We are equipping a ring-rolling line for one forge, and expect to place the same machine with similar forges afterwards. We need a driver-operated mobile forging manipulator with ring tongs, to carry hot rings and solid blanks between furnace, press and ring mill.

1. Quantity: about three a year.
2. Workpieces: up to 20 t, 800 to 2,500 mm in diameter and 250 to 700 mm high, at forging heat. They are picked up from the floor.
3. Grip: a margin of two against dropping a hot 20 t piece. The grip must hold while the piece cools and shrinks, and after an emergency stop. Cold pieces are moved too; state the mass allowed at the same margin.
4. Lift: set a 700 mm high piece on tables up to 1.1 m high. The full lift takes no more than 15 s.
5. Tilt: at least 5° up and 10° down, with the tongs raised clear of the floor.
6. Turning over: any permitted piece, endlessly in either direction, at 3 rpm or more.
7. Travel: at least 50 m/min with full load. No trailing cable or hose; the electrical system is 24 V, like the forge's other vehicles.
8. Manoeuvring: the machine must turn within a circle of 6 m radius.
9. Size, tongs level: at most 11 m long at any lift height, 4.2 m wide and, for the doorway, 5.1 m high when travelling.
10. Mass: at most 75 t without workpiece, because of the floor.
11. Floor: hard and uneven, with lumps of scale up to 120 mm high that must pass under the body.
12. Driver: one person, shielded from heat and flying scale, with a view of the workpiece while gripping it.

The designer's answer:

**Twenty tonnes, four metres out in front**

The biggest piece is 2.5 m across, so its centre must hang well ahead of the front wheels. My layout puts it 3.92 m ahead of the front axle, and about 0.28 m further at mid-lift with the narrowest 20 t piece. That is 20 × 4.2 = 84 t·m trying to tip the machine.

I estimate 65 t for the machine, with 40 t on the rear axle when empty. At a wheelbase of 3.42 m that resists with 137 t·m, or about 133 when the boom reaches furthest. The margin is 1.6. Six steel slabs in the tail weigh 16 t and give 75 t·m of this; without them the machine would tip. They are sawn slab on two tie rods, which is the densest cheap filling for a tapered tail.

**Three points on a bad floor**

Four corners with two steered rear wheels would need a suspension, and the inner wheel would have to swing nearly square to turn in 6 m. I use one twin wheel on a post at the rear, under a slewing ring, steered 90° each way. The machine then pivots about the middle of its front axle, and its tail corner sweeps 5.25 m. The price is a support triangle that narrows towards the rear. Empty, the machine's mass lies 2.10 m behind the front axle, where the triangle reaches only 0.65 m to each side; what slope and side pull it bears there must be worked out before release.

The post rocks 3° each way, so its two tyres share the load. At the front each outrigger carries two tyres. With full load the front axle bears 25 + 20 × 7.34 / 3.42 = 68 t, or 17 t a tyre, and about 18 at mid-lift. Press-on polyurethane tyres of 930 mm are rated 23 t at 4 km/h. A single tyre at each corner would be overloaded.

The rear wheels have hydraulic drives of 20 kN·m each, which pull 2 × 20 / 0.465 = 86 kN. Two gearmotors steer with 39 kN·m. If the wheels may roll round each other, I estimate 19 kN·m of scrub from 392 kN, a friction of 0.5 and a tyre width of 380 mm. With the wheel brakes set it would stall, so the controller releases them first.

**Boom or mast**

A mast would carry about 1.3 MN·m on its rollers; with these 0.6 m apart, that is over 2 MN on each set, and the mast would stand in the driver's view. I choose a boom with tilt cylinders as the second long side of a parallelogram, so the tongs stay level while they rise.

The boom is 1.28 m between pins and swings 75°, which lifts 1.56 m. About 36 t hangs on it with the load: 355 kN × 1.28 m = 454 kN·m at mid-lift. Two cylinders of 200 mm bore push 2.01 MN at 320 bar. Their lever is 0.487 m there and 0.368 m at the bottom, where they give 740 kN·m against 352. A full lift takes 37 litres, so 190 l/min does it in 12 s.

Within the range asked for, tilt is hardest at full height and 10° down. The load gives 196 kN × 4.8 m = 0.94 MN·m, and cradle, head and tongs about 0.32 more. On a lever of 0.744 m that asks for 1.69 MN; the two tilt cylinders give 2.01. The controller stops at 15° down, where the shorter lever leaves nothing in hand with a full load at full height. Above mid-lift it therefore stops tilt and lift at 10°.

**Four pins that find any diameter**

Fixed jaws touch only one diameter properly. I hang a rocker with two knurled pins under each arm, so four pins settle on any ring. Hot steel should grip a knurl with a friction of about 0.6. A margin of two then needs 2 × 196 / 0.6 = 653 kN, or 327 kN at each rocker.

A cylinder for each arm would sit out in the heat and would not centre the piece. One cylinder in the neck pulls a crosshead, which links both arms. With levers of 600 and 2,415 mm it must pull 2.63 MN; 340 mm bore and 140 mm rod give 2.64 MN at 350 bar. When the tongs lie on their side, the load twists the crosshead, so it slides on tongues between fitted rails.

A flat piece touches the pin ends. There 165 kN at 259 mm bends a 130 mm grip pin with about 215 MPa at its root, and full grip on the narrowest piece with about 275, so pins are 42CrMo4, and rockers and arms its cast grade G42CrMo4, at 28 to 30 HRC. Higher hardness in the grip pins would be drawn by the heat. How hot they get in a long hold, and what strength is left them, is not worked out yet. Arms and rockers are sand castings: the arms are 178 mm thick, far beyond our 38 mm torch, and one pattern with movable stop lugs serves both arms.

**Turning it over**

A 700 mm high piece has its centre 0.653 m below the tong axis, so turning it takes 196 × 0.653 = 128 kN·m. Two gearmotors of 31 kN·m through 15 and 45 teeth give 186, say 180 after losses, at 4 rpm.

The head bolts to a hollow spindle of 448 mm in two taper roller bearings. The front one bears an estimated 1.62 MN against a static rating of 5.6 MN. Twenty M30 screws on a 665 mm circle hold the joint: 0.85 MN·m puts 4 × 850 / (20 × 0.665) = 256 kN on the worst one, below its preload of about 390 kN. Clamp oil goes through a rotary union and two pipes in the spindle, so no hose reaches the head.

**Plate, power and driver**

At three a year nothing deserves a die. Frame, boom, cradle and head are plasma-cut S355; the frame's cheeks, the boom's sides and the head are doubled to 76 mm or more where pins load them. Bored bosses are welded into the boom, cradle and frame on mandrels. Large weldments do not fit our mill, so a few seats are finished after welding and the rest rely on careful jigging. Guards, tower and cab are mostly laser-cut S235.

A 170 kW diesel drives a closed-loop travel pump and a work pump. Hoses and sensor cables cross to the carriage in one slack loop; the boom's sensor cable runs through its pivot axis. Two 12 V batteries in series give 24 V. The emergency stop cuts the valve coils: brakes set, and the clamp stays locked. A check valve and a 1.5 l accumulator keep the grip. A 2.5 m ring that cools by 300 K draws only about 0.1 l.

The cab stands on rubber mounts above the engine tower. With the tongs low, the driver looks well over the cradle.

**Building and servicing it**

Counterweight first, before anything hangs on the front. Then tanks, wheels, steering and power unit, then tower, cab and stairs. Lift cylinders and boom follow; spindle and carriage are built on the bench, hung in the cradle and pinned on. The tongs bolt on last, then union, hoses and oil. The pins of the moving joints have grease nipples, and two hatches open the tower.

**Check against the brief**

- Quantity: met by the choice of processes.
- Workpieces: diameters met, 615 to 2,765 mm. At the lowest lift the pins end 97 mm above the floor, so a 250 mm piece is held over 153 mm.
- Hot grip: missed. It is 2.0 by calculation, before friction in the joints; to be tested. Friction and the accumulator's falling pressure will take it below two, so the clamp cylinder needs a larger bore, and the parts it loads a new stress check; both have to be worked out. The model below has neither these, nor the rocking front axles, nor the guard against heavy cold pieces; they all hold up its release. Holding while it cools and after a stop: to be tested.
- Cold grip: at a friction of 0.35 a 20 t piece has only 1.2. The limit at a margin of two is just under 12 t before the same losses, and has to be set anew with the larger bore. The controller must weigh each piece by lift pressure, with the tongs level, and refuse more than this unless a pyrometer finds it hot. This guard is still missing: at what heat the knurl grips with 0.6 has to be found by trial, and places for pyrometer and pressure sensor worked out.
- Lift: met, tables up to 1.29 m, in 12 s.
- Tilt: met, 6° up and 12° down at mid-lift, where the cylinders reach least, and 10° down above it.
- Turning over: met, 128 kN·m of 180, endless, 4 rpm, which takes 146 of the work pump's 190 l/min at 320 bar, before the motors' losses.
- Travel: no trailing lines and 24 V are met. For 60 m/min the power is there, as the full pull of 86 kN takes 86 kW of the diesel's 170; travel pump and wheel drives have yet to be sized for that speed.
- Turning circle: met, 5.25 m at the tail, and 5.42 m at the front of the largest piece at mid-lift.
- Size: met, 9.8 m at mid-lift, 3.8 m wide, or up to 4.2 with the wider legs, 4.57 m high.
- Mass: 65 t estimated, of 75 allowed, but without the wider legs, rocking axles and larger clamp cylinder; to be added up with them, and weighed.
- Floor: clearance met, 157 mm under the ends of the tie rods. Unevenness is missed. The front pairs share their load only as evenly as the floor is flat: one tyre can bear 2 × 18 = 36 t against its 23, so the front axles must rock like the rear post. The tyres clear the web between them by only 12 mm, so this needs wider legs, within the 4.2 m allowed, and sideways tipping worked out for them too.
- Driver: the cab is closed, but its 6 mm panes aren't shown to keep out radiant heat and flying scale; their glass has to be chosen for both, and tested. The view is met, directly for gripping on the floor (from an eye 0.75 m over the seat, the head hides a 250 mm piece only up to 3.0 m ahead of the front axle, and its centre lies at 3.85), and by camera at full lift, where the cradle's brow hides most of the piece. The heat-shielded camera stands on the right wheel hood, 1.06 m up. At full lift a 700 mm piece hangs from 1.29 to 1.99 m and the head begins at 2.06, so the head doesn't block it, and the display in the cab shows it. How long the camera stands the heat is to be tested.

design.py (build123d, millimetres) builds the pieces and their assembly, and ends with product, the parts list, where each made piece names the folder of its shop programs. Part 1 of 6:

FILE: design.py
"""Mobile forging manipulator with ring tongs, 20 t. +x points to the rear, -y to the driver's left; the origin lies under the front axle."""

from math import atan2, cos, degrees, dist, radians, sin, sqrt, tan

from build123d import *


# Stock plate. Members of 76 mm are two plies of 38.1, the thickest that the torch cuts
HEAVY, MID, LIGHT, WALL, FLAT, TREAD, SKIN = 38.1, 25.4, 12.7, 9.53, 6.35, 4.76, 3.04
TWIN = 2 * HEAVY
BEND_R = {LIGHT: 22, WALL: 30, FLAT: 8, TREAD: 6, SKIN: 4}  # inside radius on the brake
CAST_GAP, WELD_GAP, CLOSE_GAP = 6, 3, 0.2  # on diameter, round a welded boss: in a cored hole, in a plasma-cut one, and in a laser-cut or machined one
PLAY, PRESS, CUP_FIT = 0.25, 0.09, 0.06  # on diameter: a pin's running play; the interference of a bush or turning cone, and of a bearing cup
LEAD_IN, FACED = 1, 35  # chamfer at the mouth of a bore; a heavy plate after it is faced
HOLD_D = 8  # holes by which a wide piece is screwed down on the mill
# Pin bosses and sleeves are bored first, and welded in on a mandrel or jig that lines them up; a larger shop would bore them afterwards
PITCH = {4: 0.7, 6: 1, 8: 1.25, 10: 1.5, 12: 1.75, 16: 2, 20: 2.5, 22: 1.5, 24: 3, 30: 2}
CLEARANCE = {4: 4.5, 6: 6.6, 8: 9, 10: 11, 12: 13.5, 16: 17.5, 20: 22, 24: 25, 30: 33}
SIDES = (-1, 1)  # left, right: a left copy has an odd number

# Frame
HALF, CLEAR, LEG_Z, HOOD_Z, DECK_Z = 1900, 185, 650, 1000, 1210
LEG_IN, NOSE, HOOD_FLAT, HOOD_END, DECK_X, SIDE_END, ARCH_R = 1010, 530, 265, 545, 2320, 3945, 482
TAIL_X, TAPER, WELL_X, DECK_SEAM = 5100, 30, 4220, 2775  # tail and steering well
FLOOR_Z, UNDER_Z, INNER, BOX_X = CLEAR + HEAVY, DECK_Z - HEAVY, HALF - HEAVY, DECK_X + HEAVY
LEG_Y, LEG_W, WELL_Y, TAIL_IN = (HALF + LEG_IN) / 2, HALF - LEG_IN - TWIN, LEG_IN - HEAVY, TAIL_X - HEAVY
HOOD_LINE = [(-NOSE, CLEAR), (-NOSE, HOOD_Z - NOSE + HOOD_FLAT), (-HOOD_FLAT, HOOD_Z), (HOOD_FLAT, HOOD_Z), (HOOD_END, LEG_Z)]
POCKET_X, POCKET_W, POCKET_H, POCKET_D, POCKET_Z, POCKET_STEP = 2733, 452, 122, 110, 465, 282
CHEEK_X, CHEEK_R, CHEEK_SLOPE, CHEEK_END, SADDLE_Z = 1695, 142, 56, 2900, 1570
CHEEK_IN, CHEEK_OUT = 588, LEG_IN - HEAVY  # middle planes
EYE_X, EYE_Y, EYE_Z, EYE_D, EYE_L = 2490, 1180, 1395, 200, 350
RIB_X, RIB_Y, RIB_END, RIB_Z = 2915, LEG_IN + HEAVY, 3235, 1670
SLAB_T, SLABS, SLAB_X, SLAB_W = 152.4, 6, 4660, 780  # counterweight
TIE_RODS, TIE_L = [(SLAB_X, y) for y in (-700, 700)], 1010
TANK_X, TANK_Y, TANK_L, TANK_W, TANK_H = 3290, 1475, 1140, 440, 960
TANK_BOLTS = [(x, y) for x in (-500, 0, 500) for y in (-245, 245)]
FILLER_AT, SUCTION_AT, RETURN_AT = (-300, -100), (420, -100), (150, -100)
PORT_D, PORT_BOSS, PORT_H, PORT_FLANGE, PORT_Z = 63, 140, 35, 14, DECK_Z + LIGHT + 6
PORT_BOLTS = [(x * 44.45, y * 25.4) for x in SIDES for y in SIDES]  # SAE flange 2 1/2 inch, ISO 6162-1
BEAM_Y, BEAM_H, WEB_TOP = 490, 200, 400  # beams under the main deck, and the web before the lift feet
TAIL_BOLTS = [(WELL_X + HEAVY / 2, 300), (WELL_X + HEAVY / 2, 1400), (TAIL_X - HEAVY / 2, 300), (TAIL_X - HEAVY / 2, 1100)]

# Wheels
TYRE_D, TYRE_W, RIM_D, RIM_BORE, BAND_D, TYRE_GAP = 930, 380, 711.2, 660, 730, 100
AXLE_Z, TYRE_OFF = TYRE_D / 2, (TYRE_GAP + TYRE_W) / 2
INNER_BEARING, OUTER_BEARING = (160, 240, 51), (140, 210, 45)  # 32032 X and 32028 X: each front wheel runs by itself on a dead axle
AXLE_D, AXLE_BOX_D, AXLE_BOX_L, AXLE_NOSE, AXLE_SEAT, AXLE_END, AXLE_PCD, AXLE_KEEPER = 165, 260, 90, 200, 70, 246, 80, (175, 16)
HUB_D, HUB_NOSE, HUB_OFF, HUB_END, DISC_OFF, CAP_D, CAP_H = 290, 250, 53, 262, 166, 230, 32
INNER_CUP, OUTER_CUP, HUB_BORE = AXLE_SEAT + INNER_BEARING[2], AXLE_END - OUTER_BEARING[2], 196  # the hub's shoulders
CAP_SPIGOT, CAP_ROOM = 15, [(186, 2), (120, 19)]  # diameter and height of the room for keeper and screws
SPACER_ENDS, CAGE_BORE, CAGE_ROOM = (174, 152), 214, 15  # the bearings' abutment sizes, which keep spacer and hub clear of the cages
STEER_X, STEER_MODULE, STEER_TEETH, STEER_PINION, STEER_SPREAD = 3420, 6, 152, 30, 22  # steered and driven twin wheel
SLEW_BORE, SLEW_RACE, SLEW_H, SLEW_IN_PCD, SLEW_OUT_PCD, SLEW_BOLTS = 590, 740, 100, 660, 820, 12
SEAT_Z, SLEW_PILOT, SLEW_HOLE, SLEW_HOLD_PCD = UNDER_Z - FACED, SLEW_RACE + 4, 360, 480  # the hoses run through the middle
TURN_Z = SEAT_Z - SLEW_H - 10
TURN_UNDER, TURN_R = TURN_Z - FACED, SLEW_OUT_PCD / 2 + 30
POST_Y, POST_L, POST_BOTTOM, POST_R, REAR_TYRE_Y = 230, 560, 190, 200, 440
PIVOT_Z, PIVOT_L, PENDULUM = 840, POST_L + 20, 3  # the post rocks so many degrees on a lengthwise pin, so that both tyres share the load
POST_TOP = PIVOT_Z + (TURN_UNDER - PIVOT_Z - POST_Y * sin(radians(PENDULUM))) / cos(radians(PENDULUM))
DRIVE_PILOT, DRIVE_PCD, DRIVE_BOLTS, DRUM_D, WHEEL_PCD, WHEEL_BOLTS, WHEEL_FACE = 280, 455, 12, 310, 365, 16, 180
STEER_REACH = STEER_MODULE * (STEER_TEETH + STEER_PINION) / 2
STEER_MOTORS = [(STEER_X - STEER_REACH * cos(radians(STEER_SPREAD)), s * STEER_REACH * sin(radians(STEER_SPREAD))) for s in SIDES]
MOTOR_D, MOTOR_FLANGE, MOTOR_PILOT, MOTOR_PCD, MOTOR_SHAFT, MOTOR_L = 230, 300, 200, 265, 82, 460  # steering gearmotors
STEER_BOLTS = 6  # M16 in their flanges
PINION_W, PINION_OFF, BACKLASH = 110, 88, 0.3
SPLINE = (10, 12, 46)  # count, width and outer radius: ISO 14, 10 x 82 x 92

# Lift and tilt: boom and tilt cylinders are the long sides of a parallelogram (x, z)
BOOM_PIN, CRADLE_PIN, TILT_PIN = (2200, 2265), (1140, 1545), (2140, 1135)
KEEL_PIN = (TILT_PIN[0] + CRADLE_PIN[0] - BOOM_PIN[0], TILT_PIN[1] + CRADLE_PIN[1] - BOOM_PIN[1])
LIFT_EYE, LIFT_FOOT, FRONT_BAR, FORK_PIN = (1820, 1960), (1920, 470), (-150, 1480), (-150, 610)
MAIN_PIN, MAIN_BOSS, SMALL_PIN, SMALL_BOSS, FORK_PIN_D, FORK_HEAD, PIN_HEAD = 125, 200, 100, 170, 80, (95, 25), 16
FORK_SINK, FORK_SCREW_L = (20, 13), 240  # a fork pin is held by a screw along its axis into the yoke, so no hole crosses a loaded eye
NIPPLE_D, GREASE_D, OUTLET_D = 20, 17.5, 8  # a nipple's thread, the way behind it and its cross hole
BOOM_Y, BOOM_BOSS, BOOM_SEAT, BUSH_FLANGE, SPACER_D = 690, 210, 145, 6, 160
BOOM_TOP = [(1195, 1869), (1835, 2276)]
BOX_DEPTH, BOX_START, BOX_L = 140, 95, 660
BOOM_SLOPE = degrees(atan2(BOOM_TOP[1][1] - BOOM_TOP[0][1], BOOM_TOP[1][0] - BOOM_TOP[0][0]))
ROOT_BOSS_L, LIFT_Y, LIFT_EYE_W, LIFT_TUBE_L = 172, 420, 112, 250
CRADLE_OUT, CRADLE_IN, CRADLE_TOP, CRADLE_EYE = 790 - HEAVY / 2, 505 + HEAVY / 2, 1665, 125
CRADLE_GAP, CRADLE_MID = CRADLE_OUT - CRADLE_IN - HEAVY, (CRADLE_OUT + CRADLE_IN) / 2
CRADLE_FRONT, CRADLE_BROW = [(38, 1391), (620, 383)], [(-20, 1655), (15, CRADLE_TOP), (880, CRADLE_TOP)]
# The hanger loads the inner plate and the tilt rod the outer one, so each side of the cradle is a closed box: front, nose, roof and back
CRADLE_CEILING, CRADLE_RAKE, BACK_X, BACK_LAND = CRADLE_TOP - LIGHT, (Vector(CRADLE_FRONT[0]) - Vector(CRADLE_FRONT[1])).normalized(), 840, 50
NOSE_FOOT, BACK_FOOT = [tuple(Vector(p) + CRADLE_RAKE * up + CRADLE_RAKE.rotate(Axis.Z, -90) * MID)[:2] for p, up in zip(CRADLE_FRONT, (0, BACK_LAND))]
CRADLE_BACK = [BACK_FOOT, (BACK_X, CRADLE_CEILING)]
NOSE_BLEND, KEEL_BLEND = 80, 100  # radii in the side plates' inside corners, under the nose and over the keel eye
BEAM_FACE, CROSS_TUBE, CROSS_TUBE_D = [(112, 1515), (25, CRADLE_TOP)], (860, 1545), 200
NOSE_BOSS_L, PLUG_L, BOOM_BUSH_L = CRADLE_GAP - 2 * BUSH_FLANGE - 1, 12, 70
LUG_X, TILT_FORK = PIVOT_L / 2 + BUSH_FLANGE + 0.5, 160  # inner face of the rear post's lugs; width of a tilt rod's fork
RAM_BORE, RAM_D, RAM_ROD = 200, 250, 110  # inside of the cylinders
LIFT_CLOSED, LIFT_STROKE, TILT_CLOSED, TILT_STROKE = 1450, 610, 1040, 365
TILT_L = dist(TILT_PIN, KEEL_PIN)

# Carriage and rotator (x stations along the tong axis)
TONG_Z, YOKE_X, YOKE_T, YOKE_R, BARREL_D, CASE_X = 825, -225, 150, 470, 762, 415
HANGER_T, HANGER_W, HANGER_EYE, EAR_T, LEDGE_Z = 76.2, 136, 230, 63.5, 500
HANGER_Y = CRADLE_IN + HEAVY / 2 + 2 + HANGER_T / 2
FORK_HALF = HANGER_T / 2 + 1 + EAR_T
YOKE_FLANK, FORK_SEAT = HANGER_Y - FORK_HALF - 5, FORK_HALF + FORK_HEAD[1] - FORK_SINK[1]
EAR_BEVEL = (65, 45)  # depth and mouth of the two grooves through which an ear is welded to the yoke over its whole foot
KEEL_BOSS_L = TWIN + 20
CASE_Y, CASE_TOP, CASE_BOTTOM, CASE_SIDE, COVER_X, GASKET_T = 503, 1425, 385, 425, 710, 0.8  # gear case
CASE_BACK, COVER_FACE = CASE_X + HEAVY, COVER_X + GASKET_T + HEAVY
CASE_WALLS, CASE_MID = (CASE_BOTTOM + HEAVY / 2, CASE_TOP - HEAVY / 2), (CASE_TOP + CASE_BOTTOM) / 2
WALL_BOLTS, SIDE_BOLTS, SIDE_DOWELS, DOWEL_D = (-425, -55, 55, 425), (560, 790, 1020), (675, 905), 25  # the dowels take the motors' reaction
COVER_BOLTS = [(y, z) for y in WALL_BOLTS for z in CASE_WALLS] + [(s * CASE_SIDE, z) for z in SIDE_BOLTS for s in SIDES]
COVER_DOWELS = [(s * CASE_SIDE, z) for z in SIDE_DOWELS for s in SIDES] + [(0, z) for z in CASE_WALLS]
BREATHER_AT, OIL_PLUGS = (0, 1000), [(250, 570), (250, 445)]  # level and drain: the gear and both bearings dip into one oil bath
# Taper roller bearings M270749/M270710, C 2500 kN and C0 5600 kN; the rated load puts 1620 kN on the front one
ROLL_BEARING, BARREL_BORE, REAR_SEAT, SLEEVE_D, FRONT_SLEEVE_D, SLEEVE_HOLES = (447.675, 635, 120.65), 602, 110, 800, 740, (715, 8)
CUP_SEAT, SEAT_LEAD = ROLL_BEARING[1] + 0.05, (ROLL_BEARING[1] + 0.6, 5)  # the cups stand still under the load and slide in (H7), through a mouth of this diameter and depth
FRONT_CUP_X, REAR_CUP_X, JOURNAL_D = YOKE_X + YOKE_T, CASE_BACK - REAR_SEAT, ROLL_BEARING[0] + PRESS
FRONT_BEARING_X, REAR_BEARING_X = FRONT_CUP_X - ROLL_BEARING[2], REAR_CUP_X + ROLL_BEARING[2]
CONE_SET, CONE_SPACER = 2, (488, 448)  # a cone stands so far back from its cup's face; outside and bore of the rings between the cones
CONE_SPACER_L = (REAR_CUP_X - FRONT_CUP_X) / 2 + CONE_SET
# The front cone goes warm over the lighter rear seat and the relieved shank, on the bench; its cup then passes through the seal
REAR_JOURNAL_D, SHANK_D = ROLL_BEARING[0] + 0.04, 447.3
SPINDLE_SEAL, SEAL_SLEEVE_L, SHOULDER_R = (650, 690, 18), 32, 12  # the seal's sleeve bridges the fillet of the spindle's shoulder
SEAL_MOUTH = [(SPINDLE_SEAL[1] - CUP_FIT, SPINDLE_SEAL[2]), (SPINDLE_SEAL[0] + 10, SEAL_SLEEVE_L + 2), (SEAT_LEAD[0], SEAL_SLEEVE_L + 12)]  # diameters and depths
SHOULDER_X = FRONT_BEARING_X - SEAL_SLEEVE_L
# A 20 t ring hangs under the rockers, so turning it over takes 116 kN m if it is 2765 across, 129 at 2500 and 167 at 2000; the motors give 180.
# At that torque the teeth bear 340 MPa at the root and 1280 on the flank; turning the ring of 2500 over, 245 and 1090
GEAR_MODULE, GEAR_TEETH, GEAR_PINION, GEAR_W, GEAR_SPREAD, GEAR_X, GEAR_BORE, GEAR_KEY = 16, 45, 15, 160, 30, 480, 420, (90, 45, 159)
LARGEST_HOB, MILLED_ROOT = 6, 7.2  # coarser teeth are end milled from both faces, and have roots of this radius
KEYWAYS, KEY_FLOOR, GEAR_HOLES = (2, GEAR_KEY[0], GEAR_BORE / 2 + 17.4), GEAR_BORE / 2 - 28, (560, 4, 45)  # DIN 6885; holes for a puller
GEAR_END = GEAR_X + GEAR_W
SPINDLE_END, KEY_END, ROLL_OFF = GEAR_END - 22, GEAR_END - 0.1, COVER_FACE - GEAR_END
GEAR_REACH = GEAR_MODULE * (GEAR_TEETH + GEAR_PINION) / 2
ROLL_MOTORS = [(s * GEAR_REACH * sin(radians(GEAR_SPREAD)), TONG_Z + GEAR_REACH * cos(radians(GEAR_SPREAD))) for s in SIDES]
ROLL_D, ROLL_FLANGE, ROLL_FLANGE_T, ROLL_PILOT, ROLL_PCD, ROLL_BOLTS, ROLL_SHAFT, ROLL_L = 350, 430, 30, 280, 390, 12, 112, 640  # slewing gearmotors
ROLL_SPLINE, ROLL_KEEPER_PCD = (10, 18, 62.5), 60  # ISO 14, 10 x 112 x 125
SPINDLE_BORE, SPINDLE_HEAD, HEAD_SET, SPIGOT_L, END_PCD, END_BOLTS = 200, 495, 2, 20, 370, 8  # the spindle's head stands back from the joint face
UNION_D, UNION_PCD, UNION_SQUARE = 160, 200, 110
PIPE_D, PIPE_WALL, PIPE_OFF, PIPE_PLUG = 38, 6, 28, 30  # the clamp's two pipes plug into sealed ports of cylinder and union
BLOCK_X, BLOCK_DROP, BLOCK, BLOCK_BOLTS = 110, 85, (120, 110, 100), [(x * 42, y * 40) for x in SIDES for y in SIDES]  # safety block under the union
DRUM_OD, DRUM_X, DRUM_T, DRUM_PCD, DRUM_BOLTS, DRUM_SINK = 740, -490, 130, 665, 20, 45
NECK_D, NECK_BORE, SPIGOT_D, NECK_X = 530, 426, 440, -1060
DRUM_BEVEL, NECK_BEVEL = 40, 45  # weld grooves in both faces of the drum, round the neck at the head and inside it at the flange; the roots are gouged and welded from behind
JOINT_X = DRUM_X + DRUM_T
CLAMP_END = JOINT_X - SPIGOT_L - 2

# Head and tongs. An arm is drawn about its pin: x forward, y outward
HEAD_H, HEAD_FRONT, HEAD_FRONT_Y, HEAD_REAR_Y, EAR_R = 460, -1893, 465, 425, 205
ARM_X, ARM_Y, ARM_T, ARM_HUB, HUB_FILLET, ARM_PIN, ARM_SEAT = -1505, 860, 178, 350, 12, 180, 210
# Each doubler runs through the eyes, where it is as wide as the hub. The rated load puts 1340 kN on an eye: 100 MPa in bearing, and 325 at the worst spot of the bore
HEAD_GAP, HEAD_ROOM, HEAD_BACK = HEAD_H - TWIN, HEAD_H - 2 * TWIN, NECK_X - HEAVY
HEAD_WEB, WEB_Y, HEAD_BEVEL = (-1290, HEAD_BACK), 345, 8  # the grip presses plates and doublers on the rear wall, so their seams there take only 330 kN of the load's 1650
ARM_HUB_L, ARM_BUSH_L = HEAD_ROOM - 2 * BUSH_FLANGE - 0.8, 110
SWIVEL, SWIVEL_HEAD, SWIVEL_HEAD_T, SWIVEL_DROP = (2415, 680), 165, 55, 44
# The grip bends a swivel pin with 220 MPa, and with 285 if a flat ring lies on the tips of the grip pins
SWIVEL_D, SWIVEL_SEAT, SWIVEL_PLAY, SWIVEL_FLANGE, SWIVEL_NECK, SWIVEL_SCREW_L, KEEPER_THREAD = 190, 206, 0.4, 12, 80, 300, 36
SWIVEL_ROOF = 18  # the arm closes over the bush's seat, which ties its walls together; the keeper runs on top
SWIVEL_BUSH_L, KEEPER_Z = ARM_T - SWIVEL_ROOF - 2, SWIVEL_DROP + ARM_T
SWIVEL_SHOULDER, SWIVEL_SCREW_Z = KEEPER_Z - SWIVEL_ROOF - 0.8, KEEPER_Z + 32 - SWIVEL_SCREW_L
DOG_D, DOG_PCD, DOG_SLOT, DOG_SPARE, DOG_DEPTH, DOG_SOCKET = 20, 130, 24, 3, 36, 18  # two dowels turn the keeper with the pin, through slots of the roof
# A lug on the rocker swings between two under the arm, close round the pin; they bear the whole grip on one grip pin
STOP_IN, STOP_OUT, STOP_H, STOP_ANGLE, STOP_ROOT = 115, 165, SWIVEL_DROP - 4, 40, 3
LEVER, LINK_L, LINK_PIN, LINK_SEAT, LINK_BUSH_L, LINK_W = (220, -600), 220, 110, 125, 85, 230
CROSS_Y, CROSS_T, CROSS_EYE, CROSS_BACK, LINK_HEAD = 225, 180, 104, 115, 7.94
CROSS_NOSE, NOSE_W, NOSE_R, CROSS_HOLES = 205, 170, 41, [(s * x, y * 84) for s in SIDES for x in (115, 308) for y in SIDES]  # the nose halves the bending stress at the rod's hole
# The rod's end is M100 x 3, ISO 4395. A tensioner stretches it with 3300 kN, so the 2640 kN of a grip change its stress by only 45 MPa.
# The jackbolts take 500 N m each; they are tightened through a side window, with the crosshead drawn back and before the links go in
STUD_D, STUD_PITCH, NUT_D, NUT_WASHER, NUT_H, JACKBOLTS, JACKBOLT_H = 100, 3, 168, 10, 92, (136, 16), 28
# Turned on their side, the tongs' load twists the crosshead with 185 kN m; two tongues take that to rails in the head, at 75 MPa
TONGUE_W, TONGUE_Z, TONGUE_SINK, TONGUE_BACK, TONGUE_END, GUIDE_PLAY = 106, 147, 2, 85, 330, 0.2
GUIDE_W, GUIDE_H, GUIDE_L, GUIDE_PITCH, BACKER_Y = 50, 55, 376, 135, 180
GUIDE_Y, GUIDE_Z, HEAD_MID = (TONGUE_W + GUIDE_W) / 2 + GUIDE_PLAY, (HEAD_ROOM - GUIDE_H) / 2, (HEAD_FRONT + NECK_X) / 2
BACKER_IN, GUIDE_X = GUIDE_Y + GUIDE_W / 2, [HEAD_MID + k * (GUIDE_L + 0.5) / 2 for k in SIDES]
GUIDE_BOLTS = [(x + k * GUIDE_PITCH, s * GUIDE_Y) for s in SIDES for x in GUIDE_X for k in (-1, 0, 1)]
PLUG_WELDS = [(HEAD_MID + k * 200, s * 480) for k in SIDES for s in SIDES]  # they tie each doubler to its plate
LINK_PIN_L = CROSS_T + TWIN + 1
CLAMP_BOLTS = [(y * 135, z * 115) for z in SIDES for y in SIDES]
CLAMP_BORE, CLAMP_D, CLAMP_ROD, CLAMP_STROKE, GLAND_D = 340, 410, 140, 300, 200
LEVER_X, LEVER_Y = ARM_X - LEVER[0], ARM_Y + LEVER[1]
CROSS_X = LEVER_X + sqrt(LINK_L**2 - (LEVER_Y - CROSS_Y) ** 2)
CLAMP_OPEN = 12  # stroke left beyond the drawn opening
SWIVEL_X, SWIVEL_Y = ARM_X - SWIVEL[0], ARM_Y + SWIVEL[1]
ROCKER_T, ROCKER_R, ROCKER_BACK, ROCKER_SWING, GRIP, GRIP_D, GRIP_L, GRIP_HEAD = 170, 105, 140, 30, (275, -165), 130, 335, (146, 20)
ROCKER_TOP = TONG_Z - ARM_T / 2 - SWIVEL_DROP
KNURL_D, KNURL_L = GRIP_D - 2, 300  # a knurl, 0.8 deep, bites the hot ring; it passes through the pin's seat
DRAFT = 1  # arms, rockers and yoke are cast, as no torch cuts their thickness
# The arms and the head's plates are too long for the mill, so their cored or torch-cut seats are broached, and then ground in line

# Tower and engine hood
TOWER_X, TOWER_END, TOWER_Y, TOWER_TOP, TOWER_RETURN = 3130, 4165, 490, 2925, 165
HOUSE_X, HOUSE_END, HOUSE_Y, HOUSE_TOP, FOOT_W = 3285, 4120, 1090, 2395, 45
FOOT_Z = DECK_Z + LIGHT
FOOT_BOLTS = [(x, s * y) for x, y in ((TOWER_X - 24, 420), (3500, HOUSE_Y + 24), (3950, HOUSE_Y + 24), (TOWER_END + 24, 400)) for s in SIDES]
GRILLE_W, GRILLE_H, PANEL_W, PANEL_H, PANEL_Y = 760, 1060, 400, 1020, 765
ENGINE_X, CRANK_Z, ENGINE_Y, MOUNT_H = 3660, 1640, 340, 70  # power unit
ENGINE_FEET = [(ENGINE_X + x, y) for x in (-270, 270) for y in (-600, 200)]
COOLER_X, COOLER_Y, COOLER_BOLTS = ENGINE_X + 30, -960, [(3420, -750), (3960, -750)]
FAN_D, FAN_RISE, FAN_GAP, FAN_Y = 660, 150, 10, (-830, -780)  # the fan runs in the ring of the cooler's shroud
STUB_Y, WATER_OUT, WATER_IN, AIR_IN = -670, (3510, 2260), (3535, 1258), (3820, 2260)  # the engine's hose stubs face the cooler's (x, z)
FILLER_X, FILLER_HOLE = 3390, 90  # the cooler's filler cap stands just out of the hood
VENT_Y, VENT = 855, (50, 20)  # a notch under the hood's lid lets the hot air out, and its twin at the foot drains
BATTERIES, BATTERY = [(3495, 780), (3910, 780)], (275, 515, 225)
VALVE_X, VALVE_BOLTS = 2560, [(2560 + x, y) for x in (-110, 110) for y in (-330, 330)]
ACCUMULATOR_Y, ACCUMULATOR_Z = 140, 560
HOSE_HOLE, HOSE_HOLE_Z, HOSE_WAY, HOSE_Y, HOSE_RISE, HARNESS_X = 220, 1400, 150, 700, 250, 3960
EXHAUST_D, EXHAUST_WALL, EXHAUST_Z, SILENCER_END, TAIL_PIPE_X, BELLOWS_LAP = 114.3, 6, 2560, 4030, 4100, 40
PIPE_HOLE, PIPE_FLANGE, PIPE_PCD = 150, 220, 185  # tail pipe and bellows go in through the tower's rear wall
HATCH_W, HATCH_H, HATCH_Z, FRONT_HATCH_Z = 796, 1090, 1875, 2370  # service hatches in the tower's rear and front walls
HATCH_BOLTS = [(y * (HATCH_W / 2 - 14), z * (HATCH_H / 2 - 14)) for y in SIDES for z in (-1, 0, 1)]
HORN_Y, HORN_Z, HORN_THREAD = 300, 2800, 20  # on the tower's rear wall

# Cab
BASE_X, BASE_END, BASE_Y, BASE_FORK = 2800, 4250, 720, 400  # before the tower, the base is two outriggers
BASE_Z = TOWER_TOP + MID
CAB_X, CAB_END, CAB_Y, CAB_TOP, CAB_LEAN, PILLAR, PILLAR_R = 2635, 4310, 555, 4435, 2.8, 80, 35
CAB_Z = BASE_Z + MOUNT_H
CAB_FLOOR = CAB_Z + WALL
CAB_FEET = [(x, s * 470) for x in (2900, 4190) for s in SIDES]
ROOF_X, ROOF_END, ROOF_Y, ROOF_H, GLASS_T, GLASS_LAP, WINDOW_R = 2640, 4350, 575, 36, 6, 12, 55
WINDSCREEN, BACKLIGHT = (0, 885, 960, 860), (0, 940, 900, 740)  # middle (across, up), width, height
FRONT_LIGHT, DOOR_LIGHT, REAR_LIGHT = (2935, 3950, 255, 825), (3560, 3950, 580, 750), (4090, 3985, 225, 780)
DOOR_X, DOOR_END, DOOR_BOTTOM, DOOR_TOP, DOOR_LAP = 3156, 3955, 2965, 4400, 25
HINGE_Z, LATCH_X, LATCH_Z, LATCH_DEPTH = (3250, 4150), 3735, 3462, FLAT + TREAD + 0.8
LAMP_Y, LAMP, AERIAL_AT = (-517, -329, 329, 517), 85, (2730, -480)
AIR_BOX_X, AIR_BOX, AIR_FLANGE = 2930, (330, 355, 160), (42, 300)
DRIP_AT, DRIP = (2965, 3455), (225, 25)  # over the air box
DRAINS, STUD_L = [(3090, y) for y in (120, 205)], 41  # in the floor; the stud of a cab mount
SEAT_X, DASH_X, DASH_W, DASH_Z, CONTROL_X = 3430, 2800, 580, 3520, 4130
CUSHION_Z, ARMREST_Z, STICK_AT, STOP_AT = 360, 560, (-240, 280), (-110, 280)  # over the floor, and from the seat's middle; 1045 of headroom
CONSOLE_X, CONSOLE_R = 270, 35  # the left armrest's hinge
SEAT_BOLTS = [(SEAT_X + x, y) for x in (-200, 200) for y in (-290, 290)]
CONTROL_BOX, BOARD, BOARD_HOLES = (240, 340, 68), (200, 120, 1.6), [(x, y) for x in (-94, 0, 94) for y in (-54, 54)]
LOGIC, SWITCHES, COILS, SUPPLY, PLUG_ROW = -63, -22, 30, 72, 52  # places of the board's plugs
PLUG_PEGS = [(x + s * half, BOARD[1] / 2 - 6.6) for x, half in ((LOGIC, 18.9), (SWITCHES, 6.3), (COILS, 14.7), (SUPPLY, 4.2)) for s in SIDES]  # Mini-Fit Jr
CONTROL_Y, CONTROLLER_Y, COOLING_AT = -190, 200, (3760, 60)
ROOF_BOLTS = [(ROOF_X + 40, y) for y in LAMP_Y] + [(COOLING_AT[0] + k * 370, COOLING_AT[1]) for k in SIDES]
DASH_HOLES = [(DASH_X + 50, 200, 22), (DASH_X - 60, -140, 22), (DASH_X + 50, 0, 30)]  # key switch, display, steering unit
ENTRY_D, ENTRY_H, HARNESS_D = 32, 42, 100  # cable holes
LEAD_D, LEAD_Y, LEAD_Z = 20, 28, 1375  # the lamps' leads leave the front wall under the roof's edge
KICK_BOLTS = [(s * y, z) for y, z in ((120, 340), (165, 250)) for s in SIDES]  # across and up the front wall
BUFFER_AT = (3385, 3105)  # on the door
CAMERA, CAMERA_WAY = (130, 90, 90, 130), (2800, 255)  # length, width, height and screw pitch; its cable's way through the cab's floor

# Stairs and rails
RAIL_D, RAIL_WALL, RAIL_R, COPE_D, LIP = 42.4, 3.2, 70, 42.5, 42
HOOP_X, HOOP_OUT, HOOP_IN, HOOP_Z = 2430, -1830, -1110, 2862
STAIR_X, STAIR_END, STAIR_OUT, STAIR_IN, STAIR_BACK, RAIL_Z = 3130, 3985, -1775, -1155, -1040, 3490
RUNG_Z, RUNG_STEP, RUNG_Y, RUNG_W = 1365, 235, -1790, 190
LANDING_Z, STEP_RISE, STEP_X, STEP_W = 2065, 182, 3140, 190
PLATFORM_Z = LANDING_Z + 3 * STEP_RISE
DOOR_STEP_Z, DOOR_STEP_W, DOOR_RAIL_Z, RAIL_END = 2800, 300, 3780, -590
RAIL_FOOT, POST_H = DECK_Z + WALL, RAIL_Z - PLATFORM_Z + 65
POSTS = [(HOOP_X, HOOP_OUT), (HOOP_X, HOOP_IN), (STAIR_X, STAIR_OUT), (STAIR_END, STAIR_OUT)]
FOOT_PITCH, GRID, BEARER_H = 100, 190, 50
KNUCKLE, COPE_END = RAIL_R * (1 - cos(radians(45))), 10  # the middle of a bend, from its corner; a coped pipe ends so far before its mate's axis
RAILS = {
    "front hoop": [(HOOP_X, HOOP_OUT, RAIL_FOOT), (HOOP_X, HOOP_OUT, HOOP_Z), (HOOP_X, HOOP_IN, HOOP_Z), (HOOP_X, HOOP_IN, RAIL_FOOT)],
    "side rail": [(STAIR_X, STAIR_OUT, RAIL_FOOT), (STAIR_X, STAIR_OUT, RAIL_Z - KNUCKLE), (STAIR_END - COPE_END, STAIR_OUT + KNUCKLE, RAIL_Z - KNUCKLE)],
    "rear rail": [(STAIR_END, STAIR_OUT, RAIL_FOOT), (STAIR_END, STAIR_OUT, RAIL_Z), (STAIR_END, STAIR_BACK + 50, RAIL_Z),
                  (STAIR_END, -715, DOOR_RAIL_Z), (STAIR_END, RAIL_END, DOOR_RAIL_Z)],
    "door rail": [(STAIR_X, STAIR_IN, LANDING_Z - LIP), (STAIR_X, STAIR_IN, RAIL_Z - 20), (STAIR_X, RAIL_END, RAIL_Z - 20)],
}
KNEE_ENDS = (HOOP_X + COPE_END, HOOP_IN - KNUCKLE, HOOP_Z - KNUCKLE), (STAIR_X - COPE_END, STAIR_IN, HOOP_Z - KNUCKLE)
KNEE = Plane(KNEE_ENDS[0], (0, 0, 1), Vector(KNEE_ENDS[1]) - Vector(KNEE_ENDS[0]))
STAYS, STAY_FOOT = [(STAIR_X + RAIL_D / 2, 1), (STAIR_END - RAIL_D / 2, -1)], 50  # brackets to the tower: outer face, and the way the foot points
HINGE_Y = -CAB_Y - 12
HINGE_X = STAIR_X + RAIL_D / 2 - (12 - FLAT)  # the open door rests against its rail


# ---------------------------------------------------------------- sketch and feature helpers

def corners(points, closed=True):
    """Lines through the points; a point's third number rounds that corner."""
    spots, stops = [Vector(p[0], p[1]) for p in points], []
    for k, (here, p) in enumerate(zip(spots, points)):
        if len(p) < 3:
            stops.append([here])
            continue
        a, b = (spots[k - 1] - here).normalized(), (spots[(k + 1) % len(spots)] - here).normalized()
        half = radians(a.get_angle(b)) / 2
        stops.append([here + a * (p[2] / tan(half)), here + (a + b).normalized() * (p[2] / sin(half) - p[2]), here + b * (p[2] / tan(half))])
    edges = []
    for k, stop in enumerate(stops):
        if len(stop) == 3:
            edges.append(Edge.make_three_point_arc(*stop))
        if closed or k + 1 < len(stops):
            edges.append(Edge.make_line(stop[-1], stops[(k + 1) % len(stops)][0]))
    return edges


def outline(points, origin=(0, 0)):
    """A plate's outline, drawn about the given origin."""
    face = Face(Wire(corners([(p[0] - origin[0], p[1] - origin[1], *p[2:]) for p in points])))
    return face if face.normal_at().Z > 0 else -face


def folded(points, t, r=None):
    """The section of a sheet whose outer face runs clockwise through the points."""
    r, spots = r or BEND_R[t], [Vector(*p) for p in points]
    normals = [(b - a).normalized().cross(Vector(0, 0, 1)) for a, b in zip(spots, spots[1:])]
    inner = [p + (m + n) * (t / (1 + m.dot(n))) for p, m, n in zip(spots, normals[:1] + normals, normals + normals[-1:])]
    run = lambda line, radius: [(p.X, p.Y, radius)[: 3 if 0 < k < len(line) - 1 else 2] for k, p in enumerate(line)]
    return outline(run(spots, r + t) + run(inner, r)[::-1])


def channel(width, depth, t, r=None):
    return folded([(-width / 2, -depth), (-width / 2, 0), (width / 2, 0), (width / 2, -depth)], t, r)


def pan(length, width, depth, t):
    """A sheet on z = 0 with four lips folded down, and its corners relieved."""
    relief = 2 * (BEND_R[t] + 2 * t)
    with BuildPart() as sheet:
        for plane, across, along in ((Plane.XZ, length, width), (Plane.YZ, width, length)):
            extrude(plane * channel(across, depth, t), (along - relief) / 2, both=True)
    return sheet.part


def lathe(steps, bores=(), edge=1.0, root=None):
    """The half section of a turned piece from (diameter, z0, z1) steps outside and inside; the corners are chamfered.
    root = (diameter, z, radius) is a fillet at that shoulder."""
    def chain(rows, way, edge):
        points = []
        for k, (d, z0, z1) in enumerate(rows):
            low = k == 0 or way * (d - rows[k - 1][0]) > 4 * edge
            high = k == len(rows) - 1 or way * (d - rows[k + 1][0]) > 4 * edge
            points += [(d / 2 - way * edge, z0), (d / 2, z0 + edge)] if low else [(d / 2, z0)]
            points += [(d / 2, z1 - edge), (d / 2 - way * edge, z1)] if high else [(d / 2, z1)]
        return [(*p, root[2]) if root and p == (root[0] / 2, root[1]) else p for p in points]
    inside = chain(bores, -1, edge) if bores else [(0, steps[0][1]), (0, steps[-1][2])]
    return Plane.XZ * outline(chain(steps, 1, edge) + inside[::-1])


def bore_tool(d, z0, z1, low=LEAD_IN, high=LEAD_IN):
    """A bore along z, with a chamfer or weld groove of that size at each mouth."""
    wall = [(d / 2 + low, z0)] * bool(low) + [(d / 2, z0 + low), (d / 2, z1 - high)] + [(d / 2 + high, z1)] * bool(high)
    with BuildPart() as tool:
        revolve(Plane.XZ * outline([(0, z0), *wall, (0, z1)]), Axis.Z)
    return tool.part


def boss_hole(d, gap=WELD_GAP):  # a root gap all round; three flats carry the boss, and are dressed by hand until it lies true on its mandrel
    with BuildSketch() as hole:
        Circle((d + gap) / 2)
        RegularPolygon((d + CLOSE_GAP) / 2, 3, major_radius=False, rotation=90, mode=Mode.INTERSECT)
    return hole.sketch


def rim_disc():  # a root gap all round; three lobes are dressed by hand to centre it in the rim
    with BuildSketch() as disc:
        Circle((RIM_BORE - WELD_GAP) / 2)
        with PolarLocations((RIM_BORE - CLOSE_GAP) / 2 - 200, 3):
            Circle(200)
    return disc.sketch


def grease_way(d, outlets):
    """A nipple's thread and the way behind it, downward from the origin, with cross holes at these depths to the +y side of a pin of diameter d."""
    depth = max(outlets) + OUTLET_D
    with BuildPart() as way:
        Cylinder(NIPPLE_D / 2, 16, align=HANGING)
        Cylinder(GREASE_D / 2, depth, align=HANGING)
        with Locations([Location((0, 0, -z), (-90, 0, 0)) for z in outlets]):
            Cylinder(OUTLET_D / 2, d / 2 + 1, align=STANDING)
    return way.part


def tapped(d, depth):
    """A blind thread with its core hole, downward from the origin."""
    with BuildPart() as hole:
        Cylinder(d / 2, depth, align=HANGING)
        Cylinder(round(d - PITCH[d] + 0.01, 1) / 2, depth + 2 * PITCH[d], align=HANGING)
    return hole.part


def drafted(face, thickness):
    """A flat casting, with draft both ways from its parting on z = 0."""
    with BuildPart() as casting:
        extrude(face, thickness / 2, taper=DRAFT)
        mirror(about=Plane.XY)
    return casting.part


def tooth_gaps(module, count):
    """The gaps of an involute spur gear of 20 degrees, with a tooth on +x."""
    pitch_r, fillet_r = module * count / 2, MILLED_ROOT if module > LARGEST_HOB else (0.215 + 5.6 / count) * module
    base, root, tip = pitch_r * cos(radians(20)), pitch_r - 1.25 * module, pitch_r + 1.2 * module
    roll = lambda r: sqrt(max(r * r / base**2 - 1, 0))
    involute = lambda r: degrees(roll(r) - atan2(roll(r), 1))
    half = lambda r: 90 / count + degrees(BACKLASH / 2 / pitch_r) - involute(pitch_r) + involute(r)
    at = lambda r, angle: Vector(r, 0).rotate(Axis.Z, angle)
    lean = atan2(roll(root + 0.8 * fillet_r), 1)
    start = root + fillet_r * (1 - sin(lean))
    floor = half(start) - degrees(fillet_r * cos(lean) / root)
    radii = [base * sqrt(1 + (roll(start) + (roll(tip) - roll(start)) * k / 9) ** 2) for k in range(10)]
    edges = [Edge.make_three_point_arc(at(root, -floor), at(root, 0), at(root, floor)), Edge.make_line(at(tip, -half(tip)), at(tip, half(tip)))]
    for s in SIDES:
        edges.append(Edge.make_tangent_arc(at(root, s * floor), at(s, s * floor + 90), at(start, s * half(start))))
        edges.append(Edge.make_spline([at(r, s * half(r)) for r in radii]))
        if start < base:
            edges.append(Edge.make_line(at(start, s * half(start)), at(base, s * half(base))))
    gap = Face(Wire(edges))
    return [(gap if gap.normal_at().Z > 0 else -gap).rotate(Axis.Z, (k + 0.5) * 360 / count) for k in range(count)]


def gear_blank(module, count, bore, width):
    with BuildPart() as disc:
        revolve(lathe([(module * (count + 2), 0, width)], [(bore, 0, width)]), Axis.Z)
    return disc.part


def ring_of(pcd, count, start=0):
    return [(pcd / 2 * cos(radians(start + 360 * k / count)), pcd / 2 * sin(radians(start + 360 * k / count))) for k in range(count)]


def less(points, origin):
    return [tuple(a - b for a, b in zip(p, origin)) for p in points]


def tail_y(x):
    """Half the tail's inside width."""
    return INNER - (x - SIDE_END) * tan(radians(TAPER))


def on_boom(along, down):
    """A place measured from the front end of the boom's top edge."""
    c, s = cos(radians(BOOM_SLOPE)), sin(radians(BOOM_SLOPE))
    return (BOOM_TOP[0][0] + along * c + down * s, BOOM_TOP[0][1] + along * s - down * c)


def heading(a, b):
    return degrees(atan2(b[1] - a[1], b[0] - a[0]))


STANDING, HANGING = (Align.CENTER, Align.CENTER, Align.MIN), (Align.CENTER, Align.CENTER, Align.MAX)
CUT = Mode.SUBTRACT


# ---------------------------------------------------------------- frame: plates are drawn flat, about their middle plane

def blank(length, width, t):
    """A plain rectangular plate."""
    with BuildPart() as plate:
        with BuildSketch():
            Rectangle(length, width)
        extrude(amount=t / 2, both=True)
    return plate.part


def make_leg_side():
    knuckle = BEND_R[LIGHT] + LIGHT
    with BuildPart() as plate:
        with BuildSketch():
            add(outline([HOOD_LINE[0], *((*p, knuckle) for p in HOOD_LINE[1:4]), HOOD_LINE[4], (DECK_X, LEG_Z), (DECK_X, CLEAR)], (0, AXLE_Z)))
            Circle(ARCH_R, mode=CUT)
            Rectangle(2 * ARCH_R, AXLE_Z, align=(Align.CENTER, Align.MAX), mode=CUT)
        extrude(amount=HEAVY / 2, both=True)
    return plate.part


def make_leg_web():  # carries the axle between the twin wheels
    nose, top, roof = LIGHT - NOSE, HOOD_Z - LIGHT, LEG_Z - HEAVY
    with BuildPart() as plate:
        with BuildSketch():
            add(outline([(nose, 340), (nose, 700), (-235, top), (235, top), (530, roof), (DECK_X, roof), (DECK_X, FLOOR_Z), (-400, FLOOR_Z)], (0, AXLE_Z)))
            add(boss_hole(AXLE_BOX_D), mode=CUT)
        extrude(amount=HEAVY / 2, both=True)
    return plate.part


def make_wheel_hood():
    with BuildPart() as hood:
        extrude(folded(less(HOOD_LINE, (0, AXLE_Z)), LIGHT), LEG_W / 2, both=True)
    return hood.part


def make_camera_pad():  # on the right wheel hood, from where the head doesn't hide a raised piece
    with BuildPart() as plate:
        add(blank(CAMERA[0], CAMERA[3] + 50, LIGHT))
        with GridLocations(0, CAMERA[3], 1, 2):
            Cylinder(4, LIGHT, mode=CUT)
    return plate.part


def make_leg_plate():
    return blank(DECK_X - HOOD_END, LEG_W, HEAVY)


def make_leg_diaphragm():
    with BuildPart() as plate:
        with BuildSketch():
            Rectangle(LEG_W / 2 - HEAVY, LEG_Z - CLEAR - TWIN)
            Circle(30, mode=CUT)  # vent
        extrude(amount=HEAVY / 2, both=True)
    return plate.part


def make_front_floor():
    return blank(DECK_X - CHEEK_X, 2 * LEG_IN, HEAVY)


def make_bulkhead():
    with BuildPart() as plate:
        with BuildSketch():
            Rectangle(INNER, DECK_Z - CLEAR, align=Align.MIN)
        extrude(amount=HEAVY / 2, both=True)
        with Locations([(ACCUMULATOR_Y, ACCUMULATOR_Z - CLEAR + z) for z in (-190, 190)]):
            Cylinder(8, HEAVY, mode=CUT)
    return plate.part


def make_right_side():
    return blank(SIDE_END - DECK_X, DECK_Z - CLEAR, HEAVY)


def make_left_side():
    with BuildPart() as plate:
        with BuildSketch():
            Rectangle(SIDE_END - DECK_X, DECK_Z - CLEAR, align=Align.MIN)
            with Locations([(POCKET_X - DECK_X, POCKET_Z - CLEAR + k * POCKET_STEP) for k in range(3)]):  # footholds
                RectangleRounded(POCKET_W, POCKET_H, 6, mode=CUT)
        extrude(amount=HEAVY / 2, both=True)
    return plate.part


def make_step_pocket():
    with BuildPart() as pocket:
        extrude(channel(POCKET_H + 2 * LIGHT + 24, POCKET_D, LIGHT), POCKET_W / 2 + 20, both=True)
    return pocket.part


def make_tail_side():
    return blank((TAIL_IN - SIDE_END) / cos(radians(TAPER)), DECK_Z - CLEAR, HEAVY)


def make_tail_end():
    with BuildPart() as plate:
        with BuildSketch():
            Rectangle(2 * tail_y(TAIL_IN), DECK_Z - CLEAR)
        extrude(amount=HEAVY / 2, both=True)
        with Locations([Location((s * y, (DECK_Z - CLEAR) / 2, 0), (-90, 0, 0)) for x, y in TAIL_BOLTS[2:] for s in SIDES]):
            add(tapped(12, 28), mode=CUT)
    return plate.part


def make_side_floor():
    with BuildPart() as plate:
        extrude(outline([(BOX_X, WELL_Y), (TAIL_IN, WELL_Y), (TAIL_IN, tail_y(TAIL_IN)), (SIDE_END, INNER), (BOX_X, INNER)], (BOX_X, WELL_Y)), HEAVY / 2, both=True)
    return plate.part


def make_tail_floor():
    with BuildPart() as plate:
        with BuildSketch():
            Rectangle(TAIL_IN - WELL_X, 2 * WELL_Y, align=(Align.MIN, Align.CENTER))
        extrude(amount=HEAVY / 2, both=True)
        with Locations(less(TIE_RODS, (WELL_X, 0))):
            Cylinder(CLEARANCE[24] / 2, HEAVY, mode=CUT)
    return plate.part


def make_well_side():
    return blank(WELL_X + HEAVY - BOX_X, UNDER_Z - FLOOR_Z, HEAVY)


def make_well_end():
    return blank(2 * WELL_Y, UNDER_Z - FLOOR_Z, HEAVY)


def make_deck_beam():
    return blank(WELL_X - BOX_X, BEAM_H, HEAVY)


def make_lift_web():
    return blank(2 * (CHEEK_IN - HEAVY), WEB_TOP - FLOOR_Z, HEAVY)


def side_deck(s):
    end, origin = WELL_X + HEAVY, (BOX_X, WELL_Y)
    with BuildPart() as plate:
        with BuildSketch():
            add(outline([origin, (end, WELL_Y), (end, tail_y(end)), (SIDE_END, INNER), (BOX_X, INNER)], origin))
            with Locations(less([(TANK_X, TANK_Y)], origin)):  # the tank hangs through it
                Rectangle(TANK_L + 10, TANK_W + 10, mode=CUT)
        extrude(amount=HEAVY / 2, both=True)
        feet = [(x + k * FOOT_PITCH / 2, -y) for x, y in POSTS for k in SIDES if s < 0]
        with Locations(less([(TANK_X + x, TANK_Y + y) for x, y in TANK_BOLTS] + TAIL_BOLTS[1:2] + feet, origin)):
            Cylinder(6, HEAVY, mode=CUT)
        with Locations(less([p for p in FOOT_BOLTS if p[1] > WELL_Y], origin)):
            Cylinder(8, HEAVY, mode=CUT)
    return plate.part


def make_left_deck():
    return side_deck(-1)


def make_right_deck():
    return side_deck(1)


def make_front_deck():
    with BuildPart() as plate:
        with BuildSketch():
            Rectangle(DECK_SEAM - BOX_X, 2 * WELL_Y, align=(Align.MIN, Align.CENTER))
        extrude(amount=HEAVY / 2, both=True)
        with Locations(less(VALVE_BOLTS, (BOX_X, 0))):
            Cylinder(6, HEAVY, mode=CUT)
    return plate.part


def make_main_deck():  # carries steering, power unit and tower
    origin = (STEER_X, 0)
    with BuildPart() as plate:
        with BuildSketch():
            add(outline([(DECK_SEAM, -WELL_Y), (WELL_X + HEAVY, -WELL_Y), (WELL_X + HEAVY, WELL_Y), (DECK_SEAM, WELL_Y)], origin))
            Circle(HOSE_HOLE / 2, mode=CUT)
            with Locations(less(STEER_MOTORS, origin)):  # with play, to set the pinions' mesh before the screws go tight
                Circle(MOTOR_PILOT / 2 + 0.5, mode=CUT)
        extrude(amount=HEAVY / 2, both=True)
        with Locations(ring_of(SLEW_IN_PCD, SLEW_BOLTS, 15)):
            Cylinder(CLEARANCE[20] / 2, HEAVY, mode=CUT)
        motor_bolts = [(x + u, y + v) for x, y in STEER_MOTORS for u, v in ring_of(MOTOR_PCD, STEER_BOLTS, 30)]
        with Locations(less(motor_bolts + ENGINE_FEET + [p for p in FOOT_BOLTS if abs(p[1]) < WELL_Y], origin)):
            Cylinder(8, HEAVY, mode=CUT)
        clamps = [(x + k * (BATTERY[0] / 2 + 16), y) for x, y in BATTERIES for k in SIDES]
        with Locations(less(COOLER_BOLTS + clamps + [(TAIL_BOLTS[0][0], s * TAIL_BOLTS[0][1]) for s in SIDES], origin)):
            Cylinder(6, HEAVY, mode=CUT)
    return plate.part


def ring_seat(radius, pilot, bolts):
    """A seat for the slewing ring on z = 0, faced after welding; what is left of the plate above it is the ring's pilot."""
    with BuildPart() as plate:
        Cylinder(radius, FACED, align=HANGING)
        Cylinder(pilot / 2 - 0.1, HEAVY - FACED, align=STANDING)
        Cylinder(SLEW_HOLE / 2, TWIN, mode=CUT)
        for d, places in ((CLEARANCE[20], bolts), (HOLD_D, ring_of(SLEW_HOLD_PCD, 8, 22.5))):
            with Locations(places):
                Cylinder(d / 2, TWIN, mode=CUT)
    return plate.part


def make_slew_seat():
    return ring_seat(SLEW_RACE / 2, SLEW_BORE, ring_of(SLEW_IN_PCD, SLEW_BOLTS, 15))

def cheek(inner):
    front, peak = BOOM_PIN[0] - CHEEK_R, BOOM_PIN[1] + CHEEK_R / tan(radians(90 - CHEEK_SLOPE) / 2)
    saddle = front + (peak - SADDLE_Z) / tan(radians(CHEEK_SLOPE))
    with BuildPart() as plate:
        with BuildSketch():
            add(outline([(CHEEK_X, FLOOR_Z), (CHEEK_X, 1075, 120), (front, 1795, 120), (front, peak, CHEEK_R), (saddle, SADDLE_Z, 60),
                         (CHEEK_END, SADDLE_Z), (CHEEK_END, DECK_Z), (DECK_X, DECK_Z), (DECK_X, FLOOR_Z)], BOOM_PIN))
            with Locations(less([BOOM_PIN, TILT_PIN], BOOM_PIN)):
                add(boss_hole(MAIN_BOSS), mode=CUT)
            with Locations(less([(DECK_X, DECK_Z)], BOOM_PIN)):  # the deck's seam runs through
                Circle(15, mode=CUT)
            if inner:
                with Locations(less([LIFT_FOOT], BOOM_PIN)):
                    add(boss_hole(SMALL_BOSS), mode=CUT)
                with Locations(less([(VALVE_X, SADDLE_Z)], BOOM_PIN)):  # way for the tilt hoses
                    Circle(70, mode=CUT)
        extrude(amount=HEAVY / 2, both=True)
    return plate.part


def make_outer_cheek():
    return cheek(False)


def make_inner_cheek():
    return cheek(True)


def make_lift_foot():
    x, z = LIFT_FOOT
    with BuildPart() as plate:
        with BuildSketch():
            add(outline([(CHEEK_X + HEAVY, FLOOR_Z), (CHEEK_X + HEAVY, WEB_TOP), (x - 130, z + 130, 120), (DECK_X, z + 130), (DECK_X, FLOOR_Z)], LIFT_FOOT))
            add(boss_hole(SMALL_BOSS), mode=CUT)
        extrude(amount=HEAVY / 2, both=True)
    return plate.part


def make_lifting_eye():
    with BuildPart() as plate:
        with BuildSketch():
            add(outline([(DECK_X, DECK_Z), (DECK_X, EYE_Z + 160, 150), (DECK_X + EYE_L, EYE_Z + 160, 60), (DECK_X + EYE_L, DECK_Z)], (EYE_X, EYE_Z)))
            Circle(EYE_D / 2, mode=CUT)
        extrude(amount=HEAVY / 2, both=True)
    return plate.part


def make_deck_rib():
    with BuildPart() as plate:
        extrude(outline([(RIB_X, DECK_Z), (RIB_X, RIB_Z, 100), (RIB_END - 60, RIB_Z, 140), (RIB_END, DECK_Z + 180, 200), (RIB_END, DECK_Z)], (RIB_X, DECK_Z)), HEAVY / 2, both=True)
    return plate.part


def make_ballast_slab():
    front, back = SLAB_X - SLAB_W / 2, SLAB_X + SLAB_W / 2
    with BuildPart() as slab:
        extrude(outline([(x, s * (tail_y(x) - 15)) for x, s in ((front, -1), (back, -1), (back, 1), (front, 1))], (SLAB_X, 0)), SLAB_T / 2, both=True)
        with Locations(less(TIE_RODS, (SLAB_X, 0))):
            Cylinder(CLEARANCE[24] / 2, SLAB_T, mode=CUT)
    return slab.part


def make_tail_lid():
    front = WELL_X
    with BuildPart() as plate:
        with BuildSketch():
            add(outline([(front, 1), (TAIL_X, 1), (TAIL_X, tail_y(TAIL_X) + 35), (front, tail_y(front) + 35)], (front, 0)))
            with Locations(less(TAIL_BOLTS, (front, 0))):
                Circle(CLEARANCE[12] / 2, mode=CUT)
        extrude(amount=FLAT / 2, both=True)
    return plate.part


def make_tank_wall():  # two make a tank of 470 litres
    with BuildPart() as wall:
        extrude(folded([(-TANK_L / 2, TREAD - TANK_W / 2), (-TANK_L / 2, TANK_W / 2), (TANK_L / 2, TANK_W / 2)], TREAD), TANK_H / 2, both=True)
    return wall.part


def make_tank_bottom():
    return blank(TANK_L, TANK_W, TREAD)


def make_tank_lid():
    with BuildPart() as plate:
        with BuildSketch():
            RectangleRounded(TANK_L + 70, TANK_W + 90, 20)
            with Locations(TANK_BOLTS):
                Circle(CLEARANCE[12] / 2, mode=CUT)
            with Locations(FILLER_AT, SUCTION_AT, RETURN_AT):
                Circle((PORT_BOSS + CLOSE_GAP) / 2, mode=CUT)
        extrude(amount=LIGHT / 2, both=True)
    return plate.part


def make_tank_boss():  # its threads are blind, so none passes the flange's seal by
    with BuildPart() as pad:
        revolve(lathe([(PORT_BOSS, -PORT_H, 0)], [(PORT_D, -PORT_H, 0)]), Axis.Z)
        with Locations(PORT_BOLTS):
            add(tapped(12, 20), mode=CUT)
    return pad.part


# ---------------------------------------------------------------- wheels and steering

def make_axle_housing():  # the seals run on its two noses
    end = AXLE_BOX_L / 2
    with BuildPart() as housing:
        revolve(lathe([(AXLE_NOSE, -AXLE_SEAT, -end), (AXLE_BOX_D, -end, end), (AXLE_NOSE, end, AXLE_SEAT)], [(AXLE_D, -AXLE_SEAT, AXLE_SEAT)]), Axis.Z)
    return housing.part


def make_axle():  # it stands still, so the cones are a sliding fit (g6)
    half = [(AXLE_D + CUP_FIT, AXLE_SEAT - 1), (INNER_BEARING[0] - 0.03, INNER_CUP - CONE_SET - 2), (OUTER_BEARING[0] - 0.03, AXLE_END - 1)]
    steps = [(d, z0, z1) for (_, z0), (d, z1) in zip(half, half[1:])]
    end = half[-1][1]
    with BuildPart() as axle:
        revolve(lathe([(d, -z1, -z0) for d, z0, z1 in steps[::-1]] + [(half[0][0], -half[0][1], half[0][1])] + steps), Axis.Z)
        with Locations([Location((x, y, s * end), (90 - 90 * s, 0, 0)) for x, y in ring_of(AXLE_PCD, 3) for s in SIDES]):
            add(tapped(16, 32), mode=CUT)
    return axle.part


def make_axle_spacer():  # between a wheel's cones; it is ground to the measured length that leaves 0.05 of end play
    length = OUTER_CUP - INNER_CUP + 2 * CONE_SET
    with BuildPart() as ring:
        revolve(lathe([(SPACER_ENDS[0], 0, length - CAGE_ROOM), (SPACER_ENDS[1], length - CAGE_ROOM, length)], [(OUTER_BEARING[0] + 0.3, 0, length)], edge=0.5), Axis.Z)
    return ring.part


def make_axle_keeper():  # clamps the cones; it doesn't turn
    with BuildPart() as keeper:
        revolve(lathe([(AXLE_KEEPER[0], 0, AXLE_KEEPER[1])]), Axis.Z)
        with Locations(ring_of(AXLE_PCD, 3)):
            Cylinder(CLEARANCE[16] / 2, 2 * AXLE_KEEPER[1], mode=CUT)
    return keeper.part


def make_wheel_hub():  # packed with grease; z = 0 is the middle of the axle
    step = DISC_OFF + HEAVY / 2 + 14
    with BuildPart() as hub:
        revolve(lathe([(HUB_D, HUB_OFF, step), (HUB_NOSE, step, HUB_END)],
                      [(INNER_BEARING[1] - CUP_FIT, HUB_OFF, INNER_CUP), (CAGE_BORE, INNER_CUP, INNER_CUP + CAGE_ROOM), (HUB_BORE, INNER_CUP + CAGE_ROOM, OUTER_CUP),
                       (OUTER_BEARING[1] - CUP_FIT, OUTER_CUP, HUB_END)]), Axis.Z)
    return hub.part


def hub_cap_blank():
    r, spigot = CAP_D / 2, OUTER_BEARING[1] / 2
    with BuildPart() as cap:
        revolve(Plane.XZ * outline([(0, -CAP_SPIGOT), (spigot - 1, -CAP_SPIGOT), (spigot, 1 - CAP_SPIGOT), (spigot, 0), (r - 1, 0), (r, 1), (r, CAP_H - 20), (r - 35, CAP_H), (0, CAP_H)]), Axis.Z)
    return cap.part


def make_hub_cap():  # its spigot is knurled, and pressed in with sealant
    with BuildPart() as cap:
        add(hub_cap_blank())
        for d, height in CAP_ROOM:
            add(rod(d, -CAP_SPIGOT, height), mode=CUT)
    return cap.part


def make_rim():  # the 28 inch seat of a press-on tyre
    with BuildPart() as rim:
        with BuildSketch():
            Circle(RIM_D / 2)
            Circle(RIM_BORE / 2, mode=CUT)
        extrude(amount=TYRE_W / 2, both=True)
    return rim.part


def make_front_disc():
    with BuildPart() as disc:
        with BuildSketch():
            add(rim_disc())
            add(boss_hole(HUB_D), mode=CUT)
        extrude(amount=HEAVY / 2, both=True)
    return disc.part


def make_rear_disc():
    with BuildPart() as disc:
        with BuildSketch():
            add(rim_disc())
            Circle(DRUM_D / 2 + 0.5, mode=CUT)
        extrude(amount=HEAVY / 2, both=True)
        with Locations(ring_of(WHEEL_PCD, WHEEL_BOLTS)):
            Cylinder(CLEARANCE[20] / 2, HEAVY, mode=CUT)
    return disc.part


def make_turntable():
    return ring_seat(TURN_R, SLEW_PILOT, ring_of(SLEW_OUT_PCD, SLEW_BOLTS))


def make_post_lug():
    with BuildPart() as plate:
        with BuildSketch():
            add(outline([(-165, TURN_UNDER), (-150, PIVOT_Z - 150, 140), (150, PIVOT_Z - 150, 140), (165, TURN_UNDER)], (0, PIVOT_Z)))
            add(boss_hole(MAIN_BOSS), mode=CUT)
        extrude(amount=HEAVY / 2, both=True)
    return plate.part


def make_post_side():
    top, half = POST_TOP, POST_L / 2
    with BuildPart() as plate:
        with BuildSketch():
            add(outline([(-half, top), (-half, POST_BOTTOM, POST_R), (half, POST_BOTTOM, POST_R), (half, top)], (0, AXLE_Z)))
            Circle(DRIVE_PILOT / 2 + 0.5, mode=CUT)
        extrude(amount=HEAVY / 2, both=True)
        with Locations(ring_of(DRIVE_PCD, DRIVE_BOLTS)):
            Cylinder(10, HEAVY, mode=CUT)
    return plate.part


def make_post_end():
    half, foot = POST_Y - HEAVY, POST_BOTTOM + POST_R
    with BuildPart() as plate:
        with BuildSketch():
            add(outline([(-half, foot), (half, foot), (half, POST_TOP), (-half, POST_TOP)], (0, PIVOT_Z)))
            add(boss_hole(MAIN_BOSS), mode=CUT)
        extrude(amount=HEAVY / 2, both=True)
    return plate.part


def make_post_tie():
    return blank(POST_L - 2 * POST_R, 2 * (POST_Y - HEAVY), HEAVY)


def spur_gear(disc, module, count, width, ways):
    with BuildPart() as gear:
        add(disc)
        with BuildSketch():
            add(tooth_gaps(module, count))
            with PolarLocations(0, ways[0]):
                Rectangle(ways[2], ways[1], align=(Align.MIN, Align.CENTER))
        extrude(amount=width, mode=CUT)
    return gear.part


def make_steering_pinion():
    return spur_gear(gear_blank(STEER_MODULE, STEER_PINION, MOTOR_SHAFT, PINION_W), STEER_MODULE, STEER_PINION, PINION_W, SPLINE)
